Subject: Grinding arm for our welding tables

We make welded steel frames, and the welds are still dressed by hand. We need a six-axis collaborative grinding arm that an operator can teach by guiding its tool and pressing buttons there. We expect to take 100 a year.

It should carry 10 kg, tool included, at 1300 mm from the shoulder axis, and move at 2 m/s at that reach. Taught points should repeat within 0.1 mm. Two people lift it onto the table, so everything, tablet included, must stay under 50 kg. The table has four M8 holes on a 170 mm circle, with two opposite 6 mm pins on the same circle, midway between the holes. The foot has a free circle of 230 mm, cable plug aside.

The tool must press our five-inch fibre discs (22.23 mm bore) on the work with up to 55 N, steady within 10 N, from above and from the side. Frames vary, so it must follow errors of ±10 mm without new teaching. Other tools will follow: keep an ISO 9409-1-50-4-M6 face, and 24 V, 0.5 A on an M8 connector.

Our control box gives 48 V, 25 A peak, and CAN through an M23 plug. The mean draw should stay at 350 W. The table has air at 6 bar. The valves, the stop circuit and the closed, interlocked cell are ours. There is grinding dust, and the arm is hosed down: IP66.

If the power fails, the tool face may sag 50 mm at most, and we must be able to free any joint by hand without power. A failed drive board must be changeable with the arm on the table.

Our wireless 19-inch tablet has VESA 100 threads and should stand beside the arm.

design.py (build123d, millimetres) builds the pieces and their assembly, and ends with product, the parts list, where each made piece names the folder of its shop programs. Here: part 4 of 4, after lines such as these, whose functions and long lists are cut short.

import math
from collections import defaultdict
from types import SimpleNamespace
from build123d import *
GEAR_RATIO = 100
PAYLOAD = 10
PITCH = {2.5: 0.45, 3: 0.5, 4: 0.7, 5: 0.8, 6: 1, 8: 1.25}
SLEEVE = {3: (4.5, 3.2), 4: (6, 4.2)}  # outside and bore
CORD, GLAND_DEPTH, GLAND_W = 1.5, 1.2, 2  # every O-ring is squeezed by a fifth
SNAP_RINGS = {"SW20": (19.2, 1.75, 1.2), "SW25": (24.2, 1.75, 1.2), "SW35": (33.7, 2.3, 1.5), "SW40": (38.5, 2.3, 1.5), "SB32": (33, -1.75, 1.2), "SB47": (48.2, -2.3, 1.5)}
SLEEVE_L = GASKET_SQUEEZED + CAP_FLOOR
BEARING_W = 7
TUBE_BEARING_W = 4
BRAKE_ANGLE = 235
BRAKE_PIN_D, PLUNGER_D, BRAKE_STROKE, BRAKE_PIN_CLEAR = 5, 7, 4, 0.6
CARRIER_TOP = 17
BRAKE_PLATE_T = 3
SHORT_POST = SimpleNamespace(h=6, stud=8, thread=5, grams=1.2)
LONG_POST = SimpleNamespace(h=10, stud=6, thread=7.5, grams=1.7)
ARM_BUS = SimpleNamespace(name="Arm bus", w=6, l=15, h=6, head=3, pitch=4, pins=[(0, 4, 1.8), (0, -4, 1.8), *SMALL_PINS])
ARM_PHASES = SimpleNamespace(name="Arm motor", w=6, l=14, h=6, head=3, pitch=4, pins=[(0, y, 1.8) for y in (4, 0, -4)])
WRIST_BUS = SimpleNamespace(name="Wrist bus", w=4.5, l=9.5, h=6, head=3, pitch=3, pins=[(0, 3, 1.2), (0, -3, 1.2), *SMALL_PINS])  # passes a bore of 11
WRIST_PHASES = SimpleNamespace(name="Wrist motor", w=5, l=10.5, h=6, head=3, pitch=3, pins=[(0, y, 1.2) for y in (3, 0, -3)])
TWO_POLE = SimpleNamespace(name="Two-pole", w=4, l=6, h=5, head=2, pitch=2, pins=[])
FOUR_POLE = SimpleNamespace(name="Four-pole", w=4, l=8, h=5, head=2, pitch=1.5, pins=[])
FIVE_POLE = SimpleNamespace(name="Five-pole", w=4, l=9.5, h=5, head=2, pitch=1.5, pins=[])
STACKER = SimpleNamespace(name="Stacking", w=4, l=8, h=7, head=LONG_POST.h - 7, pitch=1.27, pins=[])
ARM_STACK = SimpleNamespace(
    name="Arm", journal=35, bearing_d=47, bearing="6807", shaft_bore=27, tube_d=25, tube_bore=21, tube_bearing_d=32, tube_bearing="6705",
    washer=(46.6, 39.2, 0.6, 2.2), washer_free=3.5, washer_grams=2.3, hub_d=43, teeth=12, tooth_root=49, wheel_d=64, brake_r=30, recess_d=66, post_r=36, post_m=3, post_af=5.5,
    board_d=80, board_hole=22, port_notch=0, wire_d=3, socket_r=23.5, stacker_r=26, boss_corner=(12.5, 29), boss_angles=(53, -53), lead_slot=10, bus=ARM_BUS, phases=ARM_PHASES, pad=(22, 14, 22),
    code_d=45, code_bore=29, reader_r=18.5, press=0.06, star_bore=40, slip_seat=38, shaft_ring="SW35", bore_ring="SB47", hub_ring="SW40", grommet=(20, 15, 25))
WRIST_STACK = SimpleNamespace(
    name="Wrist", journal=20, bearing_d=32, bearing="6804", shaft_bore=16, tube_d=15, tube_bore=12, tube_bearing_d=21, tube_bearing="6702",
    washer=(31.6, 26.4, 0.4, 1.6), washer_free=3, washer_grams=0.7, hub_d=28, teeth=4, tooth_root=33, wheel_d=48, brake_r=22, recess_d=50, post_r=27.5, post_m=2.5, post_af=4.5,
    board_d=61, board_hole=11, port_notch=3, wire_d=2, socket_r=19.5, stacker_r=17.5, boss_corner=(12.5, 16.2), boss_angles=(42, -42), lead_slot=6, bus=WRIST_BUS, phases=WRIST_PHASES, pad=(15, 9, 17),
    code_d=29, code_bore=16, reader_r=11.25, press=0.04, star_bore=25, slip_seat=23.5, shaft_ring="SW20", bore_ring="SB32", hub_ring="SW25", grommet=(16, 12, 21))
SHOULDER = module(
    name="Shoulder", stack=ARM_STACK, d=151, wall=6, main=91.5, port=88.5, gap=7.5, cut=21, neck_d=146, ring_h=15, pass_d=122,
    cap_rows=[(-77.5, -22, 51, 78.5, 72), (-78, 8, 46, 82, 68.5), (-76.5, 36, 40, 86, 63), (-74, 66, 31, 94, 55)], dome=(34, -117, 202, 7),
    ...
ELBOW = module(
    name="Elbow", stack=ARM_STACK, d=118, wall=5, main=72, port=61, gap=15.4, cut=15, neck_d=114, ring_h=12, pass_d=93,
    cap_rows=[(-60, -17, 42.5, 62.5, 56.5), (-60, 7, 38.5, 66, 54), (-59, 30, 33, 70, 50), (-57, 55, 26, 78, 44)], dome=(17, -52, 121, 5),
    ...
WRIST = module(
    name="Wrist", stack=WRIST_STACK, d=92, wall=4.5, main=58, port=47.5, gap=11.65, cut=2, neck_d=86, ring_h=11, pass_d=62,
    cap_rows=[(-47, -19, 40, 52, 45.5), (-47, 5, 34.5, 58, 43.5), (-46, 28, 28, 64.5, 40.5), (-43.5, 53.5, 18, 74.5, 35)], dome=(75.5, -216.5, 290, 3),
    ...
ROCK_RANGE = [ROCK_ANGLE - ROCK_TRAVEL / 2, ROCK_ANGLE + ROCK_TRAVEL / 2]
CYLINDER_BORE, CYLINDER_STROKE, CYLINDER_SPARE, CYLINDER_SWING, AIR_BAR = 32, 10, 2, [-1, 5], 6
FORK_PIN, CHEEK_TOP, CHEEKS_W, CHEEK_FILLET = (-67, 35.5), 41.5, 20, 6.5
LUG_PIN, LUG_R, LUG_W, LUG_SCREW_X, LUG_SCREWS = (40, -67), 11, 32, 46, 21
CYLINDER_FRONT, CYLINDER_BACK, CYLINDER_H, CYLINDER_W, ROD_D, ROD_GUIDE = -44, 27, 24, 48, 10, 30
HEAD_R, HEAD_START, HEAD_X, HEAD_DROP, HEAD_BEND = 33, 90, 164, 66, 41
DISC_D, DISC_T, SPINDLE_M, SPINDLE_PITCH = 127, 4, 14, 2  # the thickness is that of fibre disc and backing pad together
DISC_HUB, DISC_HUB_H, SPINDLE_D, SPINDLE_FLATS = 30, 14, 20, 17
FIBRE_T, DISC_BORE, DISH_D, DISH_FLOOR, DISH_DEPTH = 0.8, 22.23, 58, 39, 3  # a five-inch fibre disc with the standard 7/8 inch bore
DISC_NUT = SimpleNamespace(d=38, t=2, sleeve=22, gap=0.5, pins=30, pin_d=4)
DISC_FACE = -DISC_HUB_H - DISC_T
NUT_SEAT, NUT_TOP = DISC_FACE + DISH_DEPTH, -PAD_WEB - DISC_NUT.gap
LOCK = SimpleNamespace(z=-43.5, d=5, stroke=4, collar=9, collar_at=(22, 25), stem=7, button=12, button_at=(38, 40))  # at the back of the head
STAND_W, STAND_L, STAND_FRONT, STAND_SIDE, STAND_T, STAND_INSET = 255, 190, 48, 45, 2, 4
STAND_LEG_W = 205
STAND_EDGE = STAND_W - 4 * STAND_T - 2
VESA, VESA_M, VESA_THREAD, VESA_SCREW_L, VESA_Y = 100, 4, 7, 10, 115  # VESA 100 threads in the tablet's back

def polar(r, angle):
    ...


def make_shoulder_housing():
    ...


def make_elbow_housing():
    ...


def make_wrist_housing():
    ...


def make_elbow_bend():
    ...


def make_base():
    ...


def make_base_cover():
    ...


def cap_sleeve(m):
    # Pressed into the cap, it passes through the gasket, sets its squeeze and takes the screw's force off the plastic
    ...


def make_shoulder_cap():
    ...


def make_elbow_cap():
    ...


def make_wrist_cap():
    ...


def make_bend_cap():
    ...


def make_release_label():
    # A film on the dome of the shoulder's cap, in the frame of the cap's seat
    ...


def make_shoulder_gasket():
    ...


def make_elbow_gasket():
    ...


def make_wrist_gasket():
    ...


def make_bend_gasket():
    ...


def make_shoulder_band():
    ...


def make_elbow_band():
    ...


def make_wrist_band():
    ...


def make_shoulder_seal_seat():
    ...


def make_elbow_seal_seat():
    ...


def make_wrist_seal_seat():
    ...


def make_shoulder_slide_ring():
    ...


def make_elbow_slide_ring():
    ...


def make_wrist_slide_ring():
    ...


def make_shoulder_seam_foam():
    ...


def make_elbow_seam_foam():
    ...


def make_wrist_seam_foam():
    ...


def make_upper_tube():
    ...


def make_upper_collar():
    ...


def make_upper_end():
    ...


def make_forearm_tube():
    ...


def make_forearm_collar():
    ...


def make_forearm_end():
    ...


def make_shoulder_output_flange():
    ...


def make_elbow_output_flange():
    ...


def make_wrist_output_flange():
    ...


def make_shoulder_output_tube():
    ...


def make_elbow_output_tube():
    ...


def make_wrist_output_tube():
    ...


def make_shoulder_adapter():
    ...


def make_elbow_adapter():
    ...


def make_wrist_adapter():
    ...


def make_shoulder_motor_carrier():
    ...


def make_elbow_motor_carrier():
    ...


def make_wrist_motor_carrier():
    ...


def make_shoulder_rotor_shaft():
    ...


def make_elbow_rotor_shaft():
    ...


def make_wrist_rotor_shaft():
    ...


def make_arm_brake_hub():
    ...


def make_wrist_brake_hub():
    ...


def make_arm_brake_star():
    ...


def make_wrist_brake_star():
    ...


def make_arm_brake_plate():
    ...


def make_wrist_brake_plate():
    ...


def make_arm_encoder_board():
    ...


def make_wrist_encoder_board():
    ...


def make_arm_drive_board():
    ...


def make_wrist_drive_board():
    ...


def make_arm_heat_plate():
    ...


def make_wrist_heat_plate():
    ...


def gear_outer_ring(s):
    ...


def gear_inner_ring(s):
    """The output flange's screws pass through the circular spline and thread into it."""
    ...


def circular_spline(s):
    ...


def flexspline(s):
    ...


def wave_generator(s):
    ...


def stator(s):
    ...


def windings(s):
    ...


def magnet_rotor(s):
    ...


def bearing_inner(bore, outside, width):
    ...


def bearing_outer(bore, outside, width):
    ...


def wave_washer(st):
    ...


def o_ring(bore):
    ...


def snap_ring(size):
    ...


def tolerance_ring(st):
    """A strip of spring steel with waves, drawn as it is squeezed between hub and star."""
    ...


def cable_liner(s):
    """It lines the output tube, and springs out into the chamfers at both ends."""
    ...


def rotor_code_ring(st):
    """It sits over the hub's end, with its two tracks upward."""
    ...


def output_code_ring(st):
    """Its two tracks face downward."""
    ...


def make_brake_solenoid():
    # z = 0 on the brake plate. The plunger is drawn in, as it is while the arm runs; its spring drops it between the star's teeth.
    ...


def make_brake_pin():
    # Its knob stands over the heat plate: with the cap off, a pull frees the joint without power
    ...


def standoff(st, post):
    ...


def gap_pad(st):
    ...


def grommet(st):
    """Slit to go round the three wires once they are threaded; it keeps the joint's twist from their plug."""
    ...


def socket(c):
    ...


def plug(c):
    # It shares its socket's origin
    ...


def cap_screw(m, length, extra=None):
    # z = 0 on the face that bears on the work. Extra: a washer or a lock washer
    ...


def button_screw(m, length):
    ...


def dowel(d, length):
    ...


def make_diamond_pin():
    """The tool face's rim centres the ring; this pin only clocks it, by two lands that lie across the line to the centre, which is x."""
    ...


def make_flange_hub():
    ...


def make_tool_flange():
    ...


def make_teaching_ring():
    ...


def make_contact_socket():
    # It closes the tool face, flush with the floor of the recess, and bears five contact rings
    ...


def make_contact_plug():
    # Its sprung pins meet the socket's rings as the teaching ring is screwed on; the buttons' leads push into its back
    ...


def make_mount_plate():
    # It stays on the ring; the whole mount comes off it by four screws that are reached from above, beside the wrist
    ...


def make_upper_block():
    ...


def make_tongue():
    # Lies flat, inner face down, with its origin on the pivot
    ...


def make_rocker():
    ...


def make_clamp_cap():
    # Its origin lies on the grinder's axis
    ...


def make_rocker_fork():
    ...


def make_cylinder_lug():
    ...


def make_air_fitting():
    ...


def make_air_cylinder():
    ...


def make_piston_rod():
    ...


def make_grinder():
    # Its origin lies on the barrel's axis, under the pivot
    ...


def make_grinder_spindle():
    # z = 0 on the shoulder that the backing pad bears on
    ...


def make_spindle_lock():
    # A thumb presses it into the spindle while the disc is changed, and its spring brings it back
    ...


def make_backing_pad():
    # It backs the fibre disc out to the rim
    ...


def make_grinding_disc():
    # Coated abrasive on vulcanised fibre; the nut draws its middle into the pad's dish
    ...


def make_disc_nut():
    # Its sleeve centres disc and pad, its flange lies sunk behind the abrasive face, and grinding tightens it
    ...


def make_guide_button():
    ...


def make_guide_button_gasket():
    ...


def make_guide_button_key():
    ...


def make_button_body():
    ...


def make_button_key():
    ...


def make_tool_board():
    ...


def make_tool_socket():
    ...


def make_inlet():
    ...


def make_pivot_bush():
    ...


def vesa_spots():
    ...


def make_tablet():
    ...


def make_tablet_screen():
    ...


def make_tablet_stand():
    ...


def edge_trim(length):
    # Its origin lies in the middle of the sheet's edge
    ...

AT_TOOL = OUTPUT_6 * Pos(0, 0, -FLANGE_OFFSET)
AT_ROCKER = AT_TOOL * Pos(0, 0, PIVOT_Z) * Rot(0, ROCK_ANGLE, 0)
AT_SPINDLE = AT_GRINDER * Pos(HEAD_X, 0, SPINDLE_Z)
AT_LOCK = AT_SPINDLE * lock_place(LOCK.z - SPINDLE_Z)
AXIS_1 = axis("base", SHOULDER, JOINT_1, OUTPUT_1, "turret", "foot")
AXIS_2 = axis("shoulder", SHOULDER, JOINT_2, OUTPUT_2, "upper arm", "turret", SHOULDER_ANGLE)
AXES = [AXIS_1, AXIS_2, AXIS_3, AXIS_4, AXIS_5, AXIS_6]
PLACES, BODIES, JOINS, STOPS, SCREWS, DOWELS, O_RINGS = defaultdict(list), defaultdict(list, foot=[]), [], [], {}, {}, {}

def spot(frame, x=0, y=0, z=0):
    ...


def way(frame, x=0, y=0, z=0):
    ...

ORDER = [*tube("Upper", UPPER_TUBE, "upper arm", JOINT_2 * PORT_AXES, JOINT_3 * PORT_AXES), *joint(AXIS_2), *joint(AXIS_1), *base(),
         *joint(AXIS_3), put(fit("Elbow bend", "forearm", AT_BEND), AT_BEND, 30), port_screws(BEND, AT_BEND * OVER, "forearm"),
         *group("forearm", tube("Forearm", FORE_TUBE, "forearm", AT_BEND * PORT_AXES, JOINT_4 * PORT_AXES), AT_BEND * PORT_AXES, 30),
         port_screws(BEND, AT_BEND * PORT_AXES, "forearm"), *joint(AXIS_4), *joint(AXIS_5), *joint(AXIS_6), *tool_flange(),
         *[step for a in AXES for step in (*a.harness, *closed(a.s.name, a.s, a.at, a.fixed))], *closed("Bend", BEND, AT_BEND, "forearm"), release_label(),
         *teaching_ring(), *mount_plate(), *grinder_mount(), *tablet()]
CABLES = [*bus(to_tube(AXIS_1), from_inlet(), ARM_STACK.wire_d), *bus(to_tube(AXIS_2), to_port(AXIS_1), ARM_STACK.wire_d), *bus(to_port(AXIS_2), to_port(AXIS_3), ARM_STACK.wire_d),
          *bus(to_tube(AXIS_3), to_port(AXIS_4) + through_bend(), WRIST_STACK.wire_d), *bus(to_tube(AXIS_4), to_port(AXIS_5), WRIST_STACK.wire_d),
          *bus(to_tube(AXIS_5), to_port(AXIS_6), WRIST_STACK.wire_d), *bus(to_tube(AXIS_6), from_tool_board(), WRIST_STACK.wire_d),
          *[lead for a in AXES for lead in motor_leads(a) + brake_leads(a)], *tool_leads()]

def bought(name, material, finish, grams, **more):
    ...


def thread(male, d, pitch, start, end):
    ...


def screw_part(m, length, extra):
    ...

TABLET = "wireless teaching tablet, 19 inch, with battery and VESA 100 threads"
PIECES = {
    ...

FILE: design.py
    "Backing pad": bought(f"backing pad {DISC_D} (5 inch) for fibre discs, hard, for an M14 spindle with flats of {SPINDLE_FLATS}, 12200 rpm", "PA6-GF30", "#2e2e30 plastic", 65),
    "Grinding disc": bought(f"fibre disc {DISC_D} x {DISC_BORE} (5 inch), coated abrasive, ceramic grain P36, 12200 rpm", "vulcanised fibre", "#2e2e30 plastic", 25),
    "Disc nut": bought(f"sleeve nut M14 for a backing pad, flange {DISC_NUT.d}, pin holes at {DISC_NUT.pins}", "steel", "blackened steel", 37,
                       threads=[thread(False, SPINDLE_M, SPINDLE_PITCH, (0, 0, NUT_TOP), (0, 0, NUT_SEAT - DISC_NUT.t))]),
    "Tablet": bought(TABLET, "aluminium", "#38383a paint", 1200, threads=[thread(False, VESA_M, PITCH[VESA_M], (x, y, 0), (x, y, VESA_THREAD)) for x, y in vesa_spots()]),
    "Tablet screen": bought(TABLET, "glass", "#dcdcdc plastic", 250),
    **{f"{name} trim": bought(f"rubber edge trim, U section, for {STAND_T} mm sheet, cut to {length}", "rubber NBR", "black rubber", round(length / 19))
       for name, length in (("Front", STAND_EDGE), ("Leg", STAND_LEG_W))},
    **{f"Cap sleeve M{m}": bought(f"compression limiter {outside} x {bore} x {SLEEVE_L}, knurled", "brass", "brass", m / 10) for m, (outside, bore) in SLEEVE.items()},
    **{f"Snap ring {size}": bought(f"flat snap ring {size} x {t}", "spring steel", "blackened steel", round(root * abs(width) * t / 40, 1), flexible=True) for size, (root, width, t) in SNAP_RINGS.items()},
    **{name: {"bought": f"ORING {bore}x{CORD}", "material": "rubber NBR", "finish": "black rubber"} for name, bore in O_RINGS.items()},
    **{name: screw_part(*sizes) for name, sizes in SCREWS.items()},
    **{name: {"bought": f"ISO2338 {d}x{length}"} for name, (d, length) in DOWELS.items()},
}


# ================================================================ motion
def hinge(name, on, moves, frame, direction=(0, 0, 1), **more):
    return {"name": name, "type": "hinge", "on": on, "moves": moves, "at": spot(frame), "axis": way(frame, *direction), **more}


def axis_joints(a):
    """The axis itself, its rotor, and its brake's pin."""
    on, moves = (a.driven, a.fixed) if a in (AXIS_1, AXIS_2) else (a.fixed, a.driven)
    coil = a.at * Pos(*polar(a.s.stack.brake_r, BRAKE_ANGLE), a.s.back_z + CARRIER_TOP + BRAKE_PLATE_T)
    return [hinge(a.name, on, moves, a.at * Pos(0, 0, a.s.gear_z + a.s.race_w / 2), range=[-a.travel - a.drawn, a.travel - a.drawn], **a.more),
            hinge(a.rotor, a.fixed, a.rotor, a.at * Pos(0, 0, a.s.stack_z)),
            {"name": a.brake, "type": "slide", "on": a.fixed, "moves": a.brake, "at": spot(coil), "axis": way(coil, z=-1), "range": [0, BRAKE_STROKE], "holds_by": a.solenoid + a.pin}]


def gearing(a):
    """With the flexspline fast in the housing, the circular spline turns once in 101 turns of the rotor."""
    sense, follower = (-1, a.flexspline) if a in (AXIS_1, AXIS_2) else (1, a.spline)
    return {"follows": a.rotor, "drive": a.name, "ratio": sense * (GEAR_RATIO + 1), "between": a.cam + follower, "unit": True}


def copies(name, piece):
    return [place * piece for place in PLACES[name]]


if __name__ == "__main__":
    assembly = Compound(children=[
        *copies("Shoulder housing", make_shoulder_housing()),  # Shoulder housing
        *copies("Elbow housing", make_elbow_housing()),  # Elbow housing
        *copies("Wrist housing", make_wrist_housing()),  # Wrist housing
        *copies("Elbow bend", make_elbow_bend()),  # Elbow bend
        *copies("Base", make_base()),  # Base
        *copies("Shoulder cap", make_shoulder_cap()),  # Shoulder cap
        *copies("Elbow cap", make_elbow_cap()),  # Elbow cap
        *copies("Wrist cap", make_wrist_cap()),  # Wrist cap
        *copies("Bend cap", make_bend_cap()),  # Bend cap
        *copies("Shoulder band", make_shoulder_band()),  # Shoulder band
        *copies("Elbow band", make_elbow_band()),  # Elbow band
        *copies("Wrist band", make_wrist_band()),  # Wrist band
        *copies("Shoulder gasket", make_shoulder_gasket()),  # Shoulder gasket
        *copies("Elbow gasket", make_elbow_gasket()),  # Elbow gasket
        *copies("Wrist gasket", make_wrist_gasket()),  # Wrist gasket
        *copies("Shoulder seam foam", make_shoulder_seam_foam()),  # Shoulder seam foam
        *copies("Elbow seam foam", make_elbow_seam_foam()),  # Elbow seam foam
        *copies("Wrist seam foam", make_wrist_seam_foam()),  # Wrist seam foam
        *copies("Bend gasket", make_bend_gasket()),  # Bend gasket
        *copies("Shoulder slide ring", make_shoulder_slide_ring()),  # Shoulder slide ring
        *copies("Elbow slide ring", make_elbow_slide_ring()),  # Elbow slide ring
        *copies("Wrist slide ring", make_wrist_slide_ring()),  # Wrist slide ring
        *copies("Shoulder seal seat", make_shoulder_seal_seat()),  # Shoulder seal seat
        *copies("Elbow seal seat", make_elbow_seal_seat()),  # Elbow seal seat
        *copies("Wrist seal seat", make_wrist_seal_seat()),  # Wrist seal seat
        *copies("Upper tube", make_upper_tube()),  # Upper tube
        *copies("Upper collar", make_upper_collar()),  # Upper collar
        *copies("Upper end", make_upper_end()),  # Upper end
        *copies("Forearm tube", make_forearm_tube()),  # Forearm tube
        *copies("Forearm collar", make_forearm_collar()),  # Forearm collar
        *copies("Forearm end", make_forearm_end()),  # Forearm end
        *copies("Teaching ring", make_teaching_ring()),  # Teaching ring
        *copies("Shoulder output flange", make_shoulder_output_flange()),  # Shoulder output flange
        *copies("Elbow output flange", make_elbow_output_flange()),  # Elbow output flange
        *copies("Wrist output flange", make_wrist_output_flange()),  # Wrist output flange
        *copies("Shoulder output tube", make_shoulder_output_tube()),  # Shoulder output tube
        *copies("Elbow output tube", make_elbow_output_tube()),  # Elbow output tube
        *copies("Wrist output tube", make_wrist_output_tube()),  # Wrist output tube
        *copies("Shoulder adapter", make_shoulder_adapter()),  # Shoulder adapter
        *copies("Elbow adapter", make_elbow_adapter()),  # Elbow adapter
        *copies("Wrist adapter", make_wrist_adapter()),  # Wrist adapter
        *copies("Shoulder motor carrier", make_shoulder_motor_carrier()),  # Shoulder motor carrier
        *copies("Elbow motor carrier", make_elbow_motor_carrier()),  # Elbow motor carrier
        *copies("Wrist motor carrier", make_wrist_motor_carrier()),  # Wrist motor carrier
        *copies("Shoulder rotor shaft", make_shoulder_rotor_shaft()),  # Shoulder rotor shaft
        *copies("Elbow rotor shaft", make_elbow_rotor_shaft()),  # Elbow rotor shaft
        *copies("Wrist rotor shaft", make_wrist_rotor_shaft()),  # Wrist rotor shaft
        *copies("Arm brake hub", make_arm_brake_hub()),  # Arm brake hub
        *copies("Wrist brake hub", make_wrist_brake_hub()),  # Wrist brake hub
        *copies("Arm brake star", make_arm_brake_star()),  # Arm brake star
        *copies("Wrist brake star", make_wrist_brake_star()),  # Wrist brake star
        *copies("Arm brake plate", make_arm_brake_plate()),  # Arm brake plate
        *copies("Wrist brake plate", make_wrist_brake_plate()),  # Wrist brake plate
        *copies("Arm heat plate", make_arm_heat_plate()),  # Arm heat plate
        *copies("Wrist heat plate", make_wrist_heat_plate()),  # Wrist heat plate
        *copies("Base cover", make_base_cover()),  # Base cover
        *copies("Arm encoder board", make_arm_encoder_board()),  # Arm encoder board
        *copies("Wrist encoder board", make_wrist_encoder_board()),  # Wrist encoder board
        *copies("Arm drive board", make_arm_drive_board()),  # Arm drive board
        *copies("Wrist drive board", make_wrist_drive_board()),  # Wrist drive board
        *copies("Tool board", make_tool_board()),  # Tool board
        *copies("Flange hub", make_flange_hub()),  # Flange hub
        *copies("Tool flange", make_tool_flange()),  # Tool flange
        *copies("Mount plate", make_mount_plate()),  # Mount plate
        *copies("Upper block", make_upper_block()),  # Upper block
        *copies("Tongue", make_tongue()),  # Tongue
        *copies("Rocker", make_rocker()),  # Rocker
        *copies("Clamp cap", make_clamp_cap()),  # Clamp cap
        *copies("Rocker fork", make_rocker_fork()),  # Rocker fork
        *copies("Cylinder lug", make_cylinder_lug()),  # Cylinder lug
        *copies("Tablet stand", make_tablet_stand()),  # Tablet stand
        *copies("Shoulder output bearing outer ring", gear_outer_ring(SHOULDER)),  # Shoulder output bearing outer ring
        *copies("Shoulder output bearing inner ring", gear_inner_ring(SHOULDER)),  # Shoulder output bearing inner ring
        *copies("Shoulder circular spline", circular_spline(SHOULDER)),  # Shoulder circular spline
        *copies("Shoulder flexspline", flexspline(SHOULDER)),  # Shoulder flexspline
        *copies("Shoulder wave generator", wave_generator(SHOULDER)),  # Shoulder wave generator
        *copies("Shoulder stator", stator(SHOULDER)),  # Shoulder stator
        *copies("Shoulder windings", windings(SHOULDER)),  # Shoulder windings
        *copies("Shoulder magnet rotor", magnet_rotor(SHOULDER)),  # Shoulder magnet rotor
        *copies("Shoulder tolerance ring", tolerance_ring(SHOULDER.stack)),  # Shoulder tolerance ring
        *copies("Shoulder cable liner", cable_liner(SHOULDER)),  # Shoulder cable liner
        *copies("Elbow output bearing outer ring", gear_outer_ring(ELBOW)),  # Elbow output bearing outer ring
        *copies("Elbow output bearing inner ring", gear_inner_ring(ELBOW)),  # Elbow output bearing inner ring
        *copies("Elbow circular spline", circular_spline(ELBOW)),  # Elbow circular spline
        *copies("Elbow flexspline", flexspline(ELBOW)),  # Elbow flexspline
        *copies("Elbow wave generator", wave_generator(ELBOW)),  # Elbow wave generator
        *copies("Elbow stator", stator(ELBOW)),  # Elbow stator
        *copies("Elbow windings", windings(ELBOW)),  # Elbow windings
        *copies("Elbow magnet rotor", magnet_rotor(ELBOW)),  # Elbow magnet rotor
        *copies("Elbow tolerance ring", tolerance_ring(ELBOW.stack)),  # Elbow tolerance ring
        *copies("Elbow cable liner", cable_liner(ELBOW)),  # Elbow cable liner

        *copies("Wrist output bearing outer ring", gear_outer_ring(WRIST)),  # Wrist output bearing outer ring
        *copies("Wrist output bearing inner ring", gear_inner_ring(WRIST)),  # Wrist output bearing inner ring
        *copies("Wrist circular spline", circular_spline(WRIST)),  # Wrist circular spline
        *copies("Wrist flexspline", flexspline(WRIST)),  # Wrist flexspline
        *copies("Wrist wave generator", wave_generator(WRIST)),  # Wrist wave generator
        *copies("Wrist stator", stator(WRIST)),  # Wrist stator
        *copies("Wrist windings", windings(WRIST)),  # Wrist windings
        *copies("Wrist magnet rotor", magnet_rotor(WRIST)),  # Wrist magnet rotor
        *copies("Wrist tolerance ring", tolerance_ring(WRIST.stack)),  # Wrist tolerance ring
        *copies("Wrist cable liner", cable_liner(WRIST)),  # Wrist cable liner
        *copies("Arm wave washer", wave_washer(ARM_STACK)),  # Arm wave washer
        *copies("Arm rotor code ring", rotor_code_ring(ARM_STACK)),  # Arm rotor code ring
        *copies("Arm output code ring", output_code_ring(ARM_STACK)),  # Arm output code ring
        *copies("Arm grommet", grommet(ARM_STACK)),  # Arm grommet
        *copies("Arm gap pad", gap_pad(ARM_STACK)),  # Arm gap pad
        *copies("Arm short standoff", standoff(ARM_STACK, SHORT_POST)),  # Arm short standoff
        *copies("Arm long standoff", standoff(ARM_STACK, LONG_POST)),  # Arm long standoff
        *copies("Bearing 6807 inner ring", bearing_inner(ARM_STACK.journal, ARM_STACK.bearing_d, BEARING_W)),  # Bearing 6807 inner ring
        *copies("Bearing 6807 outer ring", bearing_outer(ARM_STACK.journal, ARM_STACK.bearing_d, BEARING_W)),  # Bearing 6807 outer ring
        *copies("Bearing 6705 inner ring", bearing_inner(ARM_STACK.tube_d, ARM_STACK.tube_bearing_d, TUBE_BEARING_W)),  # Bearing 6705 inner ring
        *copies("Bearing 6705 outer ring", bearing_outer(ARM_STACK.tube_d, ARM_STACK.tube_bearing_d, TUBE_BEARING_W)),  # Bearing 6705 outer ring
        *copies("Wrist wave washer", wave_washer(WRIST_STACK)),  # Wrist wave washer
        *copies("Wrist rotor code ring", rotor_code_ring(WRIST_STACK)),  # Wrist rotor code ring
        *copies("Wrist output code ring", output_code_ring(WRIST_STACK)),  # Wrist output code ring
        *copies("Wrist grommet", grommet(WRIST_STACK)),  # Wrist grommet
        *copies("Wrist gap pad", gap_pad(WRIST_STACK)),  # Wrist gap pad
        *copies("Wrist short standoff", standoff(WRIST_STACK, SHORT_POST)),  # Wrist short standoff
        *copies("Wrist long standoff", standoff(WRIST_STACK, LONG_POST)),  # Wrist long standoff
        *copies("Bearing 6804 inner ring", bearing_inner(WRIST_STACK.journal, WRIST_STACK.bearing_d, BEARING_W)),  # Bearing 6804 inner ring
        *copies("Bearing 6804 outer ring", bearing_outer(WRIST_STACK.journal, WRIST_STACK.bearing_d, BEARING_W)),  # Bearing 6804 outer ring
        *copies("Bearing 6702 inner ring", bearing_inner(WRIST_STACK.tube_d, WRIST_STACK.tube_bearing_d, TUBE_BEARING_W)),  # Bearing 6702 inner ring
        *copies("Bearing 6702 outer ring", bearing_outer(WRIST_STACK.tube_d, WRIST_STACK.tube_bearing_d, TUBE_BEARING_W)),  # Bearing 6702 outer ring
        *copies("Arm bus socket", socket(ARM_BUS)),  # Arm bus socket
        *copies("Arm bus plug", plug(ARM_BUS)),  # Arm bus plug
        *copies("Arm motor socket", socket(ARM_PHASES)),  # Arm motor socket
        *copies("Arm motor plug", plug(ARM_PHASES)),  # Arm motor plug
        *copies("Wrist bus socket", socket(WRIST_BUS)),  # Wrist bus socket
        *copies("Wrist bus plug", plug(WRIST_BUS)),  # Wrist bus plug
        *copies("Wrist motor socket", socket(WRIST_PHASES)),  # Wrist motor socket
        *copies("Wrist motor plug", plug(WRIST_PHASES)),  # Wrist motor plug
        *copies("Two-pole socket", socket(TWO_POLE)),  # Two-pole socket
        *copies("Two-pole plug", plug(TWO_POLE)),  # Two-pole plug
        *copies("Four-pole socket", socket(FOUR_POLE)),  # Four-pole socket
        *copies("Four-pole plug", plug(FOUR_POLE)),  # Four-pole plug
        *copies("Five-pole socket", socket(FIVE_POLE)),  # Five-pole socket
        *copies("Five-pole plug", plug(FIVE_POLE)),  # Five-pole plug
        *copies("Stacking socket", socket(STACKER)),  # Stacking socket
        *copies("Stacking plug", plug(STACKER)),  # Stacking plug
        *copies("Red button", make_button_body()),  # Red button
        *copies("Red button key", make_button_key()),  # Red button key
        *copies("Green button", make_button_body()),  # Green button
        *copies("Green button key", make_button_key()),  # Green button key
        *copies("Blue button", make_button_body()),  # Blue button
        *copies("Blue button key", make_button_key()),  # Blue button key
        *copies("Brake solenoid", make_brake_solenoid()),  # Brake solenoid
        *copies("Brake pin", make_brake_pin()),  # Brake pin
        *copies("Release label", make_release_label()),  # Release label
        *copies("Inlet", make_inlet()),  # Inlet
        *copies("Tool socket", make_tool_socket()),  # Tool socket
        *copies("Contact socket", make_contact_socket()),  # Contact socket
        *copies("Contact plug", make_contact_plug()),  # Contact plug
        *copies("Guide button", make_guide_button()),  # Guide button
        *copies("Guide button key", make_guide_button_key()),  # Guide button key
        *copies("Guide button gasket", make_guide_button_gasket()),  # Guide button gasket
        *copies("Pivot bush", make_pivot_bush()),  # Pivot bush
        *copies("Air cylinder", make_air_cylinder()),  # Air cylinder
        *copies("Air fitting", make_air_fitting()),  # Air fitting
        *copies("Piston rod", make_piston_rod()),  # Piston rod
        *copies("Grinder", make_grinder()),  # Grinder
        *copies("Grinder spindle", make_grinder_spindle()),  # Grinder spindle
        *copies("Spindle lock", make_spindle_lock()),  # Spindle lock
        *copies("Backing pad", make_backing_pad()),  # Backing pad
        *copies("Grinding disc", make_grinding_disc()),  # Grinding disc
        *copies("Disc nut", make_disc_nut()),  # Disc nut
        *copies("Tablet", make_tablet()),  # Tablet
        *copies("Tablet screen", make_tablet_screen()),  # Tablet screen
        *copies("Front trim", edge_trim(STAND_EDGE)),  # Front trim
        *copies("Leg trim", edge_trim(STAND_LEG_W)),  # Leg trim
        *copies("Cap sleeve M3", cap_sleeve(3)),  # Cap sleeve M3
        *copies("Cap sleeve M4", cap_sleeve(4)),  # Cap sleeve M4
        *copies("Snap ring SW20", snap_ring("SW20")),  # Snap ring SW20
        *copies("Snap ring SW25", snap_ring("SW25")),  # Snap ring SW25
        *copies("Snap ring SW35", snap_ring("SW35")),  # Snap ring SW35
        *copies("Snap ring SW40", snap_ring("SW40")),  # Snap ring SW40
        *copies("Snap ring SB32", snap_ring("SB32")),  # Snap ring SB32
        *copies("Snap ring SB47", snap_ring("SB47")),  # Snap ring SB47
        *copies("O-ring 130", o_ring(130)),  # O-ring 130
        *copies("O-ring 100", o_ring(100)),  # O-ring 100
        *copies("O-ring 138", o_ring(138)),  # O-ring 138
        *copies("O-ring 75", o_ring(75)),  # O-ring 75
        *copies("O-ring 70", o_ring(70)),  # O-ring 70
        *copies("O-ring 35", o_ring(35)),  # O-ring 35
        *copies("O-ring 24", o_ring(24)),  # O-ring 24
        *copies("Screw M2.5x6", cap_screw(2.5, 6)),  # Screw M2.5x6
        *copies("Screw M2.5x12", cap_screw(2.5, 12)),  # Screw M2.5x12
        *copies("Screw M3x6", cap_screw(3, 6)),  # Screw M3x6
        *copies("Screw M3x10", cap_screw(3, 10)),  # Screw M3x10
        *copies("Screw M3x10 with washer", cap_screw(3, 10, "washer")),  # Screw M3x10 with washer
        *copies("Screw M3x20", cap_screw(3, 20)),  # Screw M3x20
        *copies("Screw M3x25", cap_screw(3, 25)),  # Screw M3x25
        *copies("Screw M3x28", cap_screw(3, 28)),  # Screw M3x28
        *copies("Screw M4x10 with lock washer", cap_screw(4, 10, "lock washer")),  # Screw M4x10 with lock washer
        *copies("Screw M4x10 with washer", cap_screw(4, 10, "washer")),  # Screw M4x10 with washer
        *copies("Screw M4x12", cap_screw(4, 12)),  # Screw M4x12
        *copies("Screw M4x20", cap_screw(4, 20)),  # Screw M4x20
        *copies("Screw M4x25", cap_screw(4, 25)),  # Screw M4x25
        *copies("Screw M4x30", cap_screw(4, 30)),  # Screw M4x30
        *copies("Screw M4x35", cap_screw(4, 35)),  # Screw M4x35
        *copies("Screw M5x12", cap_screw(5, 12)),  # Screw M5x12
        *copies("Screw M5x16 with washer", cap_screw(5, 16, "washer")),  # Screw M5x16 with washer
        *copies("Screw M5x22", cap_screw(5, 22)),  # Screw M5x22
        *copies("Screw M5x30", cap_screw(5, 30)),  # Screw M5x30
        *copies("Screw M5x40", cap_screw(5, 40)),  # Screw M5x40
        *copies("Screw M5x45", cap_screw(5, 45)),  # Screw M5x45
        *copies("Screw M6x16 with button head", button_screw(6, 16)),  # Screw M6x16 with button head
        *copies("Screw M6x20 with washer", cap_screw(6, 20, "washer")),  # Screw M6x20 with washer
        *copies("Screw M6x45", cap_screw(6, 45)),  # Screw M6x45
        *copies("Dowel 3x10", dowel(3, 10)),  # Dowel 3x10
        *copies("Dowel 4x12", dowel(4, 12)),  # Dowel 4x12
        *copies("Dowel 5x16", dowel(5, 16)),  # Dowel 5x16
        *copies("Dowel 5x20", dowel(5, 20)),  # Dowel 5x20
        *copies("Dowel 5x32", dowel(5, 32)),  # Dowel 5x32
        *copies("Dowel 6x10", dowel(6, 10)),  # Dowel 6x10
        *copies("Dowel 6x12", dowel(6, 12)),  # Dowel 6x12
        *copies("Dowel 8x22", dowel(8, 22)),  # Dowel 8x22
        *copies("Diamond pin", make_diamond_pin()),  # Diamond pin
    ])

    product = {
        "name": "Collaborative grinding arm",
        "yearly": 100,
        "pieces": PIECES,
        "bodies": BODIES,
        "joins": JOINS,
        "joints": [
            *[entry for a in AXES for entry in axis_joints(a)],
            hinge("rocker", "tool", "rocker", AT_ROCKER, (0, -1, 0), range=ROCK_RANGE),
            hinge("cylinder", "tool", "cylinder", AT_TOOL * Pos(LUG_PIN[0], 0, LUG_PIN[1]), (0, -1, 0), range=CYLINDER_SWING),
            {"name": "piston", "type": "slide", "on": "cylinder", "moves": "piston", "at": spot(AT_TOOL, CYLINDER_FRONT, 0, LUG_PIN[1]), "axis": way(AT_TOOL, x=-1), "range": [-CYLINDER_SPARE, CYLINDER_STROKE - CYLINDER_SPARE]},
            hinge("spindle", "rocker", "spindle", AT_SPINDLE, (0, 0, -1)),
            {"name": "spindle lock", "type": "slide", "on": "rocker", "moves": "spindle lock", "at": spot(AT_LOCK, z=HEAD_R), "axis": way(AT_LOCK, z=-1), "range": [0, LOCK.stroke],
             "holds_by": ["Grinder-1", "Spindle lock-1"]},
        ],
        "loops": [{"between": ["piston", "rocker"], "at": spot(AT_ROCKER, FORK_PIN[0], 0, FORK_PIN[1]), "axis": way(AT_ROCKER, y=1)}],
        "stops": STOPS,
        "couples": [gearing(a) for a in AXES],
        # Rated is the mean torque that a gear bears, peak what it bears in starting and stopping
        "drives": [
            *[{"joint": a.name, "by": a.stator + a.magnets, "rated": a.s.rated, "peak": a.s.peak, "speed": a.s.speed, "brake": True} for a in AXES],
            {"joint": "rocker", "by": ["Air cylinder-1", "Piston rod-1"], "rated": 14, "peak": 15.5, "speed": 60},
            {"joint": "spindle", "by": ["Grinder-1", "Grinder spindle-1"], "rated": 1.4, "peak": 2.8, "speed": 72000},
        ],
        "tools": [{"on": "Tool flange-1", "at": spot(AT_TOOL), "payload_kg": PAYLOAD}],  # ring, mount and grinder take 4 kg of it
        # Rails. 48 V, 25 A peak, comes from the control box through its 20 A slow fuse and the inlet; its 0 V is earthed in the box. With the
        # CAN pair the rail runs from drive board to drive board through the hollow joints, in 2.5 mm2 up to the elbow and 1.3 mm2 beyond, and on
        # to the tool board. Each length is threaded with its plugs on. The pair's screen of 1 mm2 is the earth: it has two poles in every plug,
        # and each board ties it to its link by a plated hole on one of its standoffs.
        # Stop. The box's two-channel stop circuit halts the drives, then cuts the 48 V, and the brake pins drop. If the supply fails at speed,
        # the motors feed the rail while their drives brake them, and the pins drop last; should a pin catch a running rotor, its star slips.
        # Air. Grinder and cylinder take 6 bar from valves that stand with the box, by hoses outside the arm; no made piece carries air. Both
        # lie behind a monitored dump valve (24 V, 0.2 A) on the stop circuit's two safety outputs, which vents them at a stop or without power.
        # The box drops these outputs in teaching too, and frees the arm for the hand only once the disc has run down.
        # A 24 V output of the box opens the grinder's 3/2 valve, and its 0 to 10 V output sets the regulator of the cylinder.
        # Each drive board feeds its motor by three leads (33 A peak at base and shoulder, 23 A at the elbow, 10 A in the wrists), and makes
        # 12 V, 0.5 A for its gate driver and 3.3 V, 0.15 A for its controller. The stacking connector takes the 12 V to the encoder board, which
        # makes 5 V for its two reading chips and passes the brake's 0.25 A on to the solenoid. The tool board makes 24 V, 0.5 A for the tool socket
        # and 3.3 V for its controller, which reads the guide button and, through the contact socket, the four buttons of the teaching ring.
        # The bridges' heat goes by gap pad, heat plate and standoffs to the carrier, and with the stator's to the housing.
        "cables": CABLES,
        "order": ORDER,
        "show": [
            {"move": {"base": -25, "shoulder": 48, "elbow": 17, "wrist 1": 65, "wrist 3": -60}, "seconds": 1.6},
            {"move": {"rocker": 6, "spindle": 1080, "wrist 2": 8}, "seconds": 0.6},
            {"move": {"base": -65, "spindle": 3240, "wrist 3": -20}, "seconds": 1.2, "steady": True},
            {"move": {"base": -30, "shoulder": 40, "elbow": 30, "wrist 1": 70, "wrist 2": -8, "wrist 3": -70, "spindle": 5400}, "seconds": 1.2, "steady": True},
            {"move": {"base": 0, "shoulder": 0, "elbow": 0, "wrist 1": 0, "wrist 2": 0, "wrist 3": 0, "rocker": 0}, "seconds": 1.6},
        ],
        "stands": False,
        "mounted": ["Base-1"],
        "beside": ["Tablet-1"],
        "spec": {
            "grams": 43000,
            "volts": 48, "watts": 350, "ip": 66,
            "loads": [{"on": "Grinding disc-1", "newtons": 55, "way": way(AT_SPINDLE, z=1), "at": spot(AT_SPINDLE, DISC_D / 2 - DISC_T, 0, DISC_FACE)}],
            "mates": [["Tool flange-1", "PCD 50"], ["Base-1", "PCD 170"]],
        },
    }
